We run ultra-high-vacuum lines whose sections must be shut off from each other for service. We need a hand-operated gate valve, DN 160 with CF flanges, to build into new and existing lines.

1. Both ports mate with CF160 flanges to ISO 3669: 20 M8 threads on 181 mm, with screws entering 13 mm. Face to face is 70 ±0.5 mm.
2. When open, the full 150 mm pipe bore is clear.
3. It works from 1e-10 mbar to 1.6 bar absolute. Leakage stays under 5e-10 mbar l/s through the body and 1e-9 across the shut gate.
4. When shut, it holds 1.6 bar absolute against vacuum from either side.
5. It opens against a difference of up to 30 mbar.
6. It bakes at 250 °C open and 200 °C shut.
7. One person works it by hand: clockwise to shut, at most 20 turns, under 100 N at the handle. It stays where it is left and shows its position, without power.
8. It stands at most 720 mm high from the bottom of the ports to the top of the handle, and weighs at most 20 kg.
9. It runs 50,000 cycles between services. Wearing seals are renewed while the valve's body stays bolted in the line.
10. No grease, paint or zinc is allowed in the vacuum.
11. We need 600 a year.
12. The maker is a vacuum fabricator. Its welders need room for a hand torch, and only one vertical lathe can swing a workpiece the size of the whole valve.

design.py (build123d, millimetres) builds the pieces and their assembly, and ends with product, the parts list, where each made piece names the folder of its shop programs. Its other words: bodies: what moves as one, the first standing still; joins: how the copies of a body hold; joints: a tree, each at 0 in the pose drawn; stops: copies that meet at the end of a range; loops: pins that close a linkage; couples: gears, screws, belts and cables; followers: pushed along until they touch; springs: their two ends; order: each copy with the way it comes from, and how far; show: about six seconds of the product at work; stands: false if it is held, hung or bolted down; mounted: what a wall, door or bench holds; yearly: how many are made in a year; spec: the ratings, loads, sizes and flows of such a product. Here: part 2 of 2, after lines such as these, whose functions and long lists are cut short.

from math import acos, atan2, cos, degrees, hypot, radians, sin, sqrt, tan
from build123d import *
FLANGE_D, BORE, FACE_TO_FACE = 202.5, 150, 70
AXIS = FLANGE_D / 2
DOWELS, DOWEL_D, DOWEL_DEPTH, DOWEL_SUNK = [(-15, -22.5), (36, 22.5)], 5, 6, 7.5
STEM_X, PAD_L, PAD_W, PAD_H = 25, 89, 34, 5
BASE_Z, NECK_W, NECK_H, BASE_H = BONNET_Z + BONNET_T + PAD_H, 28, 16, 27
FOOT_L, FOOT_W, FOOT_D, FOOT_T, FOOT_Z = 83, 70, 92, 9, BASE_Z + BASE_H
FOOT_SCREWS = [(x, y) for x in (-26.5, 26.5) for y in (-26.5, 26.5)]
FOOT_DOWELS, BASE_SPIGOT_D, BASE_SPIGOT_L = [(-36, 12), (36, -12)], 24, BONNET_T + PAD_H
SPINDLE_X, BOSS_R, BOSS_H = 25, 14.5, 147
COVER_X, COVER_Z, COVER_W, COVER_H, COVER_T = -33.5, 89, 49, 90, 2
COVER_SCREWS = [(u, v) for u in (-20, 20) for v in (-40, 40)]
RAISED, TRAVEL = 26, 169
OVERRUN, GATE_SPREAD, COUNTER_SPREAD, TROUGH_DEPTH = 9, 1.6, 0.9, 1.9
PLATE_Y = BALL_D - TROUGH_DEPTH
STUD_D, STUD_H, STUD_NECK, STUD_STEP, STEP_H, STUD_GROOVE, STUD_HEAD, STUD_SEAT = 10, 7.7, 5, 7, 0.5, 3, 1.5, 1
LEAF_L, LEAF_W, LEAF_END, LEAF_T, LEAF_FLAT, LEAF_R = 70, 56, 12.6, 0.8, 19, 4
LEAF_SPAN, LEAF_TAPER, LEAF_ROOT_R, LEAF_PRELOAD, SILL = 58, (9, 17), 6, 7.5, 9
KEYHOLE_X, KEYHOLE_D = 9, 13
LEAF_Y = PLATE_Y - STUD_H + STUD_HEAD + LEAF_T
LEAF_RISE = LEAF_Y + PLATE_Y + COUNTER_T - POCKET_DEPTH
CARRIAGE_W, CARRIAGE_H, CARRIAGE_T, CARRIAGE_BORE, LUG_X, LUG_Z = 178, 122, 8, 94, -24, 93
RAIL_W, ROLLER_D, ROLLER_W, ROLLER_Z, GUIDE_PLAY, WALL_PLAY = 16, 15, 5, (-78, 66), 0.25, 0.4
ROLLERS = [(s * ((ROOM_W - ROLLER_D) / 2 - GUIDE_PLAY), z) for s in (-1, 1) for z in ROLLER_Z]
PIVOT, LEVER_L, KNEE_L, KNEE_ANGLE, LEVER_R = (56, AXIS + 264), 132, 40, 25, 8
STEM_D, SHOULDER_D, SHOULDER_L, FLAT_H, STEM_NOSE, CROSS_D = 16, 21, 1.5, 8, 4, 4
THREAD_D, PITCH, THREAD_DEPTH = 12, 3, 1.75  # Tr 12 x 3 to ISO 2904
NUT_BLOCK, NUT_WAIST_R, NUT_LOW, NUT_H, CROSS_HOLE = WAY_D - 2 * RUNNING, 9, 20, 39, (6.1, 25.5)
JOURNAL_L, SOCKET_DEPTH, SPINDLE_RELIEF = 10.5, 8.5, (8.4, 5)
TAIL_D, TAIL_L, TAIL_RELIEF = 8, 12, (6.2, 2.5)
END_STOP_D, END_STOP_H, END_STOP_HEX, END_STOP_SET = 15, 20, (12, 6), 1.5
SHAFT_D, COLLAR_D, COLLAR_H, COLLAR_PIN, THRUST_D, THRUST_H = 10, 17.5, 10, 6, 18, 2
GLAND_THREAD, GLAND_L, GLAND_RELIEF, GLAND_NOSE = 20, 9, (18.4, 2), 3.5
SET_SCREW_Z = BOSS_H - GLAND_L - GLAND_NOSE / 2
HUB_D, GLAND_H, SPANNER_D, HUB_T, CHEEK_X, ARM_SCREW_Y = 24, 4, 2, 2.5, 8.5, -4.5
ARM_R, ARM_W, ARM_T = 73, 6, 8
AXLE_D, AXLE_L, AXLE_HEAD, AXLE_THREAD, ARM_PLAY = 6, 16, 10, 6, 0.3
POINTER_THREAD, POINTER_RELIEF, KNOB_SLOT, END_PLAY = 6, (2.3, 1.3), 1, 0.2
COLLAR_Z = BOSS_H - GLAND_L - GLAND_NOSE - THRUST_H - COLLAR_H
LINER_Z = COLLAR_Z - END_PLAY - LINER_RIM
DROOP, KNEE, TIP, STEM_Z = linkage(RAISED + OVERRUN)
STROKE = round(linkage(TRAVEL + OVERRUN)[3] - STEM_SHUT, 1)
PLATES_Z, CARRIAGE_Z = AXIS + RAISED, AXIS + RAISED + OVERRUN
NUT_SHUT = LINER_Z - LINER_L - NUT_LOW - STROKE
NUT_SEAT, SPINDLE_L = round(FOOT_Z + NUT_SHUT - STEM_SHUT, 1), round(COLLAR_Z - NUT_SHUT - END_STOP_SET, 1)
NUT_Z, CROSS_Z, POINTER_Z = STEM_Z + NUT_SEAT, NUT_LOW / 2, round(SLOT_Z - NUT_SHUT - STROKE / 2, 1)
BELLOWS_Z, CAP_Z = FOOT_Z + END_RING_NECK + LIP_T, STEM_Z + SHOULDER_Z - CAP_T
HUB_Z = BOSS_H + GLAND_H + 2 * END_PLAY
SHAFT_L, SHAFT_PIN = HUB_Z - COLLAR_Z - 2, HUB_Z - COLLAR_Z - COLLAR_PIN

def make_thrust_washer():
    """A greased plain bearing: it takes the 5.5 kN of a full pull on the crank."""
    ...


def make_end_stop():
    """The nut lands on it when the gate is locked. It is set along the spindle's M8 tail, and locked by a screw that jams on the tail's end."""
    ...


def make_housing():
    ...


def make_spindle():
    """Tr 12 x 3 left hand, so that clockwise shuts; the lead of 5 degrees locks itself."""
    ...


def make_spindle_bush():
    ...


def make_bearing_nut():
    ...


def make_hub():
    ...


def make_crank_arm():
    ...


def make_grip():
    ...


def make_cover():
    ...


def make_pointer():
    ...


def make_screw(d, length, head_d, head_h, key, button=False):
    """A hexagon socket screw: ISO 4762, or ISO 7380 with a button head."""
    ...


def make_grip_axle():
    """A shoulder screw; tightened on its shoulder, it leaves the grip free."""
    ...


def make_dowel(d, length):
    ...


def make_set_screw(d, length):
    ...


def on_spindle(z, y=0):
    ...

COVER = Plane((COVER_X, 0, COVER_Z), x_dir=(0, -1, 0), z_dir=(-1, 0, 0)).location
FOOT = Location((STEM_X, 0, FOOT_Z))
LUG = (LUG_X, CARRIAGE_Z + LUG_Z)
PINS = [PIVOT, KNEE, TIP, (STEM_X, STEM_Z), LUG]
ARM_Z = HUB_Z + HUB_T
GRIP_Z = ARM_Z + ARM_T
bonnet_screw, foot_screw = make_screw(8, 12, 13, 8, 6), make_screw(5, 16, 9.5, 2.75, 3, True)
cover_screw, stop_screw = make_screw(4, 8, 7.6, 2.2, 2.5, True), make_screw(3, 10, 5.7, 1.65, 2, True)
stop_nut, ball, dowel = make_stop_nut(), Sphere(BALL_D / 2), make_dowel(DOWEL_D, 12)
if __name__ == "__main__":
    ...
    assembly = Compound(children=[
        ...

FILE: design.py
        *[FOOT * Location((x, y, -DOWEL_SUNK)) * dowel for x, y in FOOT_DOWELS],  # Foot dowel
        FOOT * make_housing(),  # Housing-1
        *[FOOT * Location((x, y, FOOT_T)) * foot_screw for x, y in FOOT_SCREWS],  # Foot screw
        Location(on_spindle(LINER_Z)) * make_spindle_bush(),  # Spindle bush-1
        Location(on_spindle(COLLAR_Z)) * make_spindle(),  # Spindle-1
        Location(on_spindle(NUT_SHUT - END_STOP_H)) * make_end_stop(),  # End stop-1
        Location(on_spindle(COLLAR_Z - SPINDLE_L - TAIL_L - 8), (180, 0, 0)) * make_set_screw(TAIL_D, 8),  # Lock screw-1
        Location(on_spindle(COLLAR_Z + COLLAR_H)) * make_thrust_washer(),  # Thrust washer-1
        Location(on_spindle(BOSS_H)) * make_bearing_nut(),  # Bearing nut-1
        Location(on_spindle(SET_SCREW_Z), (0, 90, 0)) * Location((0, 0, THRUST_D / 2 + 5)) * make_set_screw(3, 5),  # Set screw-1
        Location(on_spindle(HUB_Z)) * make_hub(),  # Hub-1
        Location(on_spindle(HUB_Z - SHAFT_PIN), (0, 90, 0)) * Location((0, 0, -8)) * make_dowel(CROSS_D, 16),  # Cross pin-1
        Location(on_spindle(ARM_Z)) * make_crank_arm(),  # Crank arm-1
        Location(on_spindle(ARM_Z + ARM_T / 2, ARM_SCREW_Y), (0, -90, 0)) * Location((0, 0, CHEEK_X)) * make_screw(4, 16, 7.6, 2.2, 2.5, True),  # Arm screw-1
        Location(on_spindle(GRIP_Z, ARM_R)) * make_grip(),  # Grip-1
        Location(on_spindle(GRIP_Z + AXLE_L, ARM_R)) * make_grip_axle(),  # Grip axle-1
        FOOT * COVER * make_cover(),  # Cover-1
        *[FOOT * COVER * Location((u, v, COVER_T)) * cover_screw for u, v in COVER_SCREWS],  # Cover screw
        Location((STEM_X - NUT_BLOCK / 2, 0, NUT_Z + POINTER_Z), (0, -90, 0)) * make_pointer(),  # Pointer-1
    ])


def copies(name, *numbers):
    return [f"{name}-{n}" for n in numbers]


def made(material, finish, *names, **more):
    return {name: {"folder": name.lower().replace(" ", "_"), "material": material, "finish": finish, **more} for name in names}


def thread(male, d, pitch, start, end):
    return {"male": male, "d": d, "pitch": pitch, "from": start, "to": end}


def put(names, way, travel):
    return {"put": [names] if isinstance(names, str) else names, "from": way, "travel": travel}


def joint(name, kind, on, moves, at, axis, **more):
    return {"name": name, "type": kind, "on": on, "moves": moves, "at": at, "axis": axis, **more}


def midplane(point):
    return [point[0], 0, point[1]]


ABOVE, BELOW, FRONT, BACK, LEFT, RIGHT = [0, 0, 1], [0, 0, -1], [0, -1, 0], [0, 1, 0], [-1, 0, 0], [1, 0, 0]
DROP = FOOT_Z + NUT_SHUT - NUT_Z
RISE = DROP + STROKE
ENVELOPE = [*copies("Wall", 1, 2), *copies("Side strip", 1, 2), *copies("Port flange", 1, 2), "Bottom strip-1", "Top flange-1",
            "Bonnet gasket-1", "Bonnet-1", "Base-1", "Bellows ring-1", "Bellows-1", "Bellows cap-1", "Stem-1"]
INSIDE = {"Guide bush": 1, "Fork": 1, "Lever": 1, "Stem link": 2, "Carriage link": 2, "Pin": 5, "Locking ring": 10, "Carriage": 1, "Roller": 4, "Roller axle": 4,
          "Axle ring": 4, "Ball": 16, "Gate": 1, "Gate seal": 1, "Gate stud": 1, "Counter plate": 1, "Leaf spring": 1, "Spring stop": 1, "Stop nut": 2, "Stop screw": 2}
SHUT, OPEN = DROP * 360 / PITCH, RISE * 360 / PITCH

product = {
    "name": "Manual UHV gate valve DN 160 CF",
    "yearly": 600,
    "pieces": {
        **made("stainless steel 304", "polished stainless steel", "Wall", "Side strip", "Bottom strip", "Rib", "Bracket", "Top flange", "Bonnet", "Base", "Fork"),
        **made("stainless steel 17-4PH", "polished stainless steel", "Crank arm", "Stem"),  # as sold, aged to H1150
        **made("stainless steel 304L", "polished stainless steel", "Port flange"),
        **made("stainless steel 316L", "polished stainless steel", "Lever", "Stem link", "Carriage link", "Carriage", "Roller", "Gate", "Gate stud", "Counter plate", "Bellows", "Bellows cap", "Bellows ring"),
        **made("stainless spring steel 301", "stainless steel", "Leaf spring", flexible=True),
        **made("stainless spring steel 301", "stainless steel", "Spring stop"),
        **made("copper OFHC", "copper", "Bonnet gasket"),
        **made("rubber FKM", "black rubber", "Gate seal"),
        **made("bronze CuAl10", "bronze", "Roller axle", "Guide bush", "Pin"),
        **made("bronze CuSn12", "bronze", "Spindle bush", "Thrust washer"),
        **made("bronze CuSn12", "bronze", "Nut", threads=[thread(False, THREAD_D, PITCH, [SPINDLE_X, 0, 0], [SPINDLE_X, 0, NUT_LOW]),
                                                          thread(False, 3, 0.5, [-NUT_BLOCK / 2, 0, POINTER_Z], [0, 0, POINTER_Z])]),
        **made("aluminium A356", "#8e8e90 paint", "Housing", threads=[thread(False, GLAND_THREAD, 1, [SPINDLE_X, 0, BOSS_H], [SPINDLE_X, 0, BOSS_H - GLAND_L - 2])]),
        **made("alloy steel 42CrMo4", "blackened steel", "Spindle", threads=[thread(True, THREAD_D, PITCH, [0, 0, -JOURNAL_L - SPINDLE_RELIEF[1]], [0, 0, -SPINDLE_L]),
                                                                             thread(True, TAIL_D, 1.25, [0, 0, -SPINDLE_L - TAIL_RELIEF[1]], [0, 0, -SPINDLE_L - TAIL_L])]),
        **made("alloy steel 42CrMo4", "blackened steel", "End stop", threads=[thread(False, TAIL_D, 1.25, [0, 0, 0], [0, 0, END_STOP_H])]),
        **made("ductile iron", "blackened steel", "Bearing nut", threads=[thread(True, GLAND_THREAD, 1, [0, 0, -2], [0, 0, -GLAND_L])]),
        **made("alloy steel 42CrMo4", "blackened steel", "Hub"),
        **made("stainless steel 303", "stainless steel", "Pointer", threads=[thread(True, 3, 0.5, [0, 0, -POINTER_RELIEF[1]], [0, 0, -POINTER_THREAD])]),
        **made("aluminium 6061-T6", "grey anodised aluminium", "Grip"),
        **made("aluminium 5052-H32", "#38383a paint", "Cover"),
        "Bonnet screw": {"bought": "ISO4762 M8x12", "finish": "stainless steel"},  # A4-80, silver-plated, tightened to 10 kN
        "Foot screw": {"bought": "ISO7380 M5x16", "finish": "blackened steel"},
        "Arm screw": {"bought": "ISO7380 M4x16", "finish": "blackened steel"},
        "Cover screw": {"bought": "ISO7380 M4x8", "finish": "stainless steel"},
        "Stop screw": {"bought": "ISO7380 M3x10", "finish": "stainless steel"},
        "Stop nut": {"bought": "ISO4032 M3", "finish": "stainless steel"},  # silver-plated
        "Stem screw": {"bought": "ISO4762 M6x25", "finish": "stainless steel"},
        "Set screw": {"bought": "ISO4026 M3x5", "finish": "stainless steel"},
        "Lock screw": {"bought": "ISO4026 M8x8", "finish": "blackened steel"},
        **{name: {"bought": "ISO2338 5x12", "finish": "stainless steel"} for name in ("Dowel", "Foot dowel")},
        "Cross pin": {"bought": "ISO2338 4x16"},
        "Locking ring": {"bought": "DIN6799 5", "finish": "stainless steel"},
        "Axle ring": {"bought": "DIN6799 4", "finish": "stainless steel"},
        "Ball": {"bought": "BALL 6", "finish": "stainless steel"},  # hardened 440C
        "Grip axle": {"bought": "hardened precision shoulder screw 6 x 16, thread M5 x 6", "finish": "stainless steel", "material": "stainless steel 420", "grams": 7,
                      "threads": [thread(True, 5, 0.8, [0, 0, -AXLE_L], [0, 0, -AXLE_L - AXLE_THREAD])]},
    },
    "bodies": {
        "body": ["Wall-1"],
        "crank": ["Spindle-1", "End stop-1", "Lock screw-1", "Hub-1", "Cross pin-1", "Crank arm-1", "Arm screw-1", "Grip axle-1"],
        "grip": ["Grip-1"],
        "stem": ["Stem-1", "Bellows cap-1", "Nut-1", "Stem screw-1", "Pointer-1"],
        "stem links": [*copies("Stem link", 1, 2), *copies("Pin", 2, 4), *copies("Locking ring", 3, 4, 7, 8)],
        "lever": ["Lever-1"],
        "carriage links": [*copies("Carriage link", 1, 2), *copies("Pin", 3, 5), *copies("Locking ring", 5, 6, 9, 10)],
        "carriage": ["Carriage-1", *copies("Roller axle", 1, 2, 3, 4), *copies("Axle ring", 1, 2, 3, 4), *copies("Ball", *range(1, 17))],
        **{f"roller {n}": [f"Roller-{n}"] for n in (1, 2, 3, 4)},
        "leaf": ["Leaf spring-1"],
        "counter plate": ["Counter plate-1", "Spring stop-1", *copies("Stop nut", 1, 2), *copies("Stop screw", 1, 2)],
        "gate": ["Gate-1", "Gate seal-1", "Gate stud-1"],
    },
    "joins": [
        # TIG under argon. Flanges and base: tight seams on the vacuum side, machined flush. Strips: butt seams right through their lips, purged inside
        # Stitches on ribs, brackets and stud, and 2.5 mm fillets 20 long, two on each side of the base's neck. The fork is laser-welded, 3 deep on all four sides
        *[[f"Wall-{n}", other, "weld"] for n in (1, 2) for other in (f"Port flange-{n}", "Side strip-1", "Side strip-2", "Bottom strip-1", "Top flange-1",
                                                                    *copies("Rib", 2 * n - 1, 2 * n), *copies("Bracket", 2 * n - 1, 2 * n))],
        *[[f"Side strip-{n}", other, "weld"] for n in (1, 2) for other in ("Bottom strip-1", "Top flange-1")],
        *[[f"Bracket-{n}", other, "weld"] for n in (1, 2, 3, 4) for other in (f"Rib-{n + n % 2}", "Top flange-1")],
        ["Base-1", "Bonnet-1", "weld"], ["Fork-1", "Bonnet-1", "weld"],
        ["Bellows-1", "Bellows ring-1", "weld"], ["Bellows ring-1", "Base-1", "weld"], ["Bellows cap-1", "Stem-1", "weld"],
        ["Gate stud-1", "Gate-1", "weld"], ["Gate seal-1", "Gate-1", "overmould"],  # vulcanised on, after the stud is welded
        ["Guide bush-1", "Base-1", "press"], ["Spindle bush-1", "Housing-1", "press"], ["Cross pin-1", "Hub-1", "press"],
        *[[name, "Top flange-1", "press"] for name in copies("Dowel", 1, 2)],
        *[[name, "Base-1", "press"] for name in copies("Foot dowel", 1, 2)],
        *[[name, "Carriage-1", "press"] for name in copies("Roller axle", 1, 2, 3, 4)],
    ],
    "joints": [
        joint("crank", "hinge", "body", "crank", on_spindle(BOSS_H), ABOVE, range=[SHUT, OPEN]),
        joint("grip", "hinge", "crank", "grip", on_spindle(GRIP_Z, ARM_R), ABOVE),
        joint("stem", "slide", "body", "stem", [STEM_X, 0, BASE_Z], ABOVE, range=[DROP, RISE]),
        joint("stem link", "hinge", "stem", "stem links", midplane(PINS[3]), BACK),
        joint("lever", "hinge", "body", "lever", midplane(PIVOT), BACK),
        joint("carriage link", "hinge", "lever", "carriage links", midplane(TIP), BACK),
        joint("carriage", "slide", "body", "carriage", [0, 0, CARRIAGE_Z], ABOVE),
        *[joint(f"roller {n}", "hinge", "carriage", f"roller {n}", [x, -(CARRIAGE_T + ROLLER_W) / 2, CARRIAGE_Z + z], BACK) for n, (x, z) in enumerate(ROLLERS, 1)],
        joint("overrun", "slide", "carriage", "leaf", [0, 0, PLATES_Z], ABOVE, range=[0, OVERRUN]),
        joint("brace", "slide", "leaf", "counter plate", [0, -PLATE_Y, PLATES_Z], FRONT, range=[0, COUNTER_SPREAD]),
        joint("seal", "slide", "leaf", "gate", [0, PLATE_Y, PLATES_Z], BACK, range=[0, GATE_SPREAD]),
    ],
    "couples": [{"follows": "stem", "drive": "crank", "ratio": PITCH / 360, "between": ["Nut-1", "Spindle-1"], "left": True}],
    "loops": [{"between": ["stem links", "lever"], "at": midplane(KNEE), "axis": BACK},
              {"between": ["carriage links", "carriage"], "at": midplane(LUG), "axis": BACK}],
    "followers": [{"joint": "overrun", "between": ["Spring stop-1", "Bottom strip-1"], "toward": -1},
                  {"joint": "brace", "between": ["Counter plate-1", "Ball-1"], "toward": -1},
                  {"joint": "seal", "between": ["Gate-1", "Ball-9"], "toward": -1}],
    "stops": [{"joint": "crank", "at": SHUT, "between": ["Nut-1", "End stop-1"]},
              {"joint": "crank", "at": OPEN, "between": ["Nut-1", "Spindle bush-1"]}],
    "springs": [{"copy": "Bellows-1", "from": ["body", [STEM_X, 0, BELLOWS_Z]], "to": ["stem", [STEM_X, 0, CAP_Z]]},
                {"copy": "Leaf spring-1", "from": ["counter plate", [LEAF_SPAN / 2, LEAF_Y - LEAF_RISE, PLATES_Z]], "to": ["gate", [0, LEAF_Y - LEAF_T, PLATES_Z + 1 - STUD_D / 2]]}],
    "order": [
        {"put": ["Wall-2"]}, put("Port flange-2", BACK, 20),
        put(copies("Side strip", 1, 2), FRONT, 30), put("Bottom strip-1", FRONT, 30),
        {"group": "front", "steps": [{"put": ["Wall-1"]}, put("Port flange-1", FRONT, 20)]}, put("@front", FRONT, 40),
        put("Top flange-1", ABOVE, 30),
        put(copies("Rib", 1, 2), FRONT, 40), put(copies("Rib", 3, 4), BACK, 40),
        put(copies("Bracket", 1, 2), FRONT, 40), put(copies("Bracket", 3, 4), BACK, 40),
        put(copies("Dowel", 1, 2), ABOVE, 20), put("Bonnet gasket-1", ABOVE, 20),
        {"group": "insert", "steps": [
            {"put": ["Bonnet-1"]}, put("Base-1", ABOVE, 30), put("Fork-1", BELOW, 20), put("Guide bush-1", ABOVE, 50),
            {"group": "feedthrough", "steps": [  # leak-tested as a unit
                {"put": ["Stem-1"]}, *[put(name, BELOW, 160) for name in ("Bellows cap-1", "Bellows-1", "Bellows ring-1")]]},
            put("@feedthrough", ABOVE, 170),
            put("Lever-1", BELOW, 40), put("Pin-1", FRONT, 40),
            put(["Stem link-1", "Carriage link-1"], FRONT, 40), put(["Stem link-2", "Carriage link-2"], BACK, 40), put(copies("Pin", 2, 3, 4), FRONT, 40),
            {"group": "pack", "steps": [
                {"put": ["Counter plate-1"]}, put("Spring stop-1", BACK, 20), put(copies("Stop screw", 1, 2), FRONT, 20), put(copies("Stop nut", 1, 2), BACK, 20),
                {"put": ["Leaf spring-1"], "path": [[0, 0, LEAF_END + 1], [0, 20, 0]]},
                {"group": "carriage", "steps": [{"put": ["Carriage-1"]}, put(copies("Roller", 1, 2, 3, 4), FRONT, 10),
                                                put(copies("Roller axle", 1, 2, 3, 4), FRONT, 30), put(copies("Axle ring", 1, 2, 3, 4), ABOVE, 10)]},
                put("@carriage", BACK, 30),
                put(copies("Ball", *range(1, 9)), BACK, 20), put(copies("Ball", *range(9, 17)), BACK, 20),
                {"group": "gate", "steps": [{"put": ["Gate-1"]}, put("Gate stud-1", FRONT, 20), put("Gate seal-1", BACK, 20)]},
                {"put": ["@gate"], "path": [[0, TROUGH_DEPTH + 0.1, 0], [-KEYHOLE_X, 0, 0], [0, 30, 0]]}]},  # mark to mark; a rod in the carriage's channel holds the leaf up
            put("@pack", BELOW, 60), put("Pin-5", FRONT, 40), put(copies("Locking ring", *range(1, 11)), ABOVE, 10)]},
        put("@insert", ABOVE, 420), put(copies("Bonnet screw", *range(1, 11)), ABOVE, 21), put(copies("Foot dowel", 1, 2), ABOVE, 20),
        {"group": "drive", "steps": [
            {"put": ["Housing-1"]}, put("Spindle bush-1", ABOVE, 45),
            {"group": "spindle", "steps": [
                {"put": ["Hub-1"]}, put("Bearing nut-1", BELOW, 40), put("Thrust washer-1", BELOW, 30),
                put("Spindle-1", BELOW, 20), put("Cross pin-1", LEFT, 30)]},
            put("@spindle", ABOVE, 130), put("Set screw-1", RIGHT, 10),
            # The end stop is set from the foot to the height of the stem's shoulder, gauged on this valve with its gate locked
            put("Nut-1", BELOW, 100), put("End stop-1", BELOW, 50), put("Lock screw-1", BELOW, 40)]},
        put("@drive", ABOVE, 90), put("Stem screw-1", LEFT, 50),
        {"put": copies("Foot screw", 1, 2), "path": [[0, 0, 20], [-30, 0, 0]]}, {"put": copies("Foot screw", 3, 4), "path": [[0, 0, 20], [30, 0, 0]]},
        put("Crank arm-1", ABOVE, 20), put("Arm screw-1", LEFT, 30), put("Grip-1", ABOVE, 20), put("Grip axle-1", ABOVE, 40),
        put("Cover-1", LEFT, 20), put(copies("Cover screw", 1, 2, 3, 4), LEFT, 20), put("Pointer-1", LEFT, 50),
    ],
    "show": [{"move": {"crank": SHUT}, "seconds": 1.5}, {"move": {"crank": OPEN}, "seconds": 3}, {"move": {"crank": 0}, "seconds": 2}],
    "stands": False,
    "mounted": copies("Port flange", 1, 2),
    "spec": {
        "mates": [["Port flange-1", "CF160 flange", [0, -FACE_TO_FACE / 2, AXIS], FRONT], ["Port flange-2", "CF160 flange", [0, FACE_TO_FACE / 2, AXIS], BACK]],
        "vacuum": ENVELOPE, "wetted": [*ENVELOPE, *[f"{name}-{n + 1}" for name, count in INSIDE.items() for n in range(count)]],
        "mbar": 1e-10, "bar": 1.6, "bake_c": 250, "range_c": [5, 200], "grams": 16700,  # bakes at 250 C open, 200 C shut
        "flows": [{"of": "nitrogen", "bar": 1.6, "in": [0, -30, AXIS], "out": [0, 30, AXIS], "open": {"crank": OPEN}, "shut": {"crank": SHUT}, "bore": BORE}],
        "work": [{"drive": "crank", "by": "hand", "out": "carriage", "travel": TRAVEL + OVERRUN, "newtons": 700}],
        "loads": [{"joint": "crank", "newton_metres": 11}],
    },
}
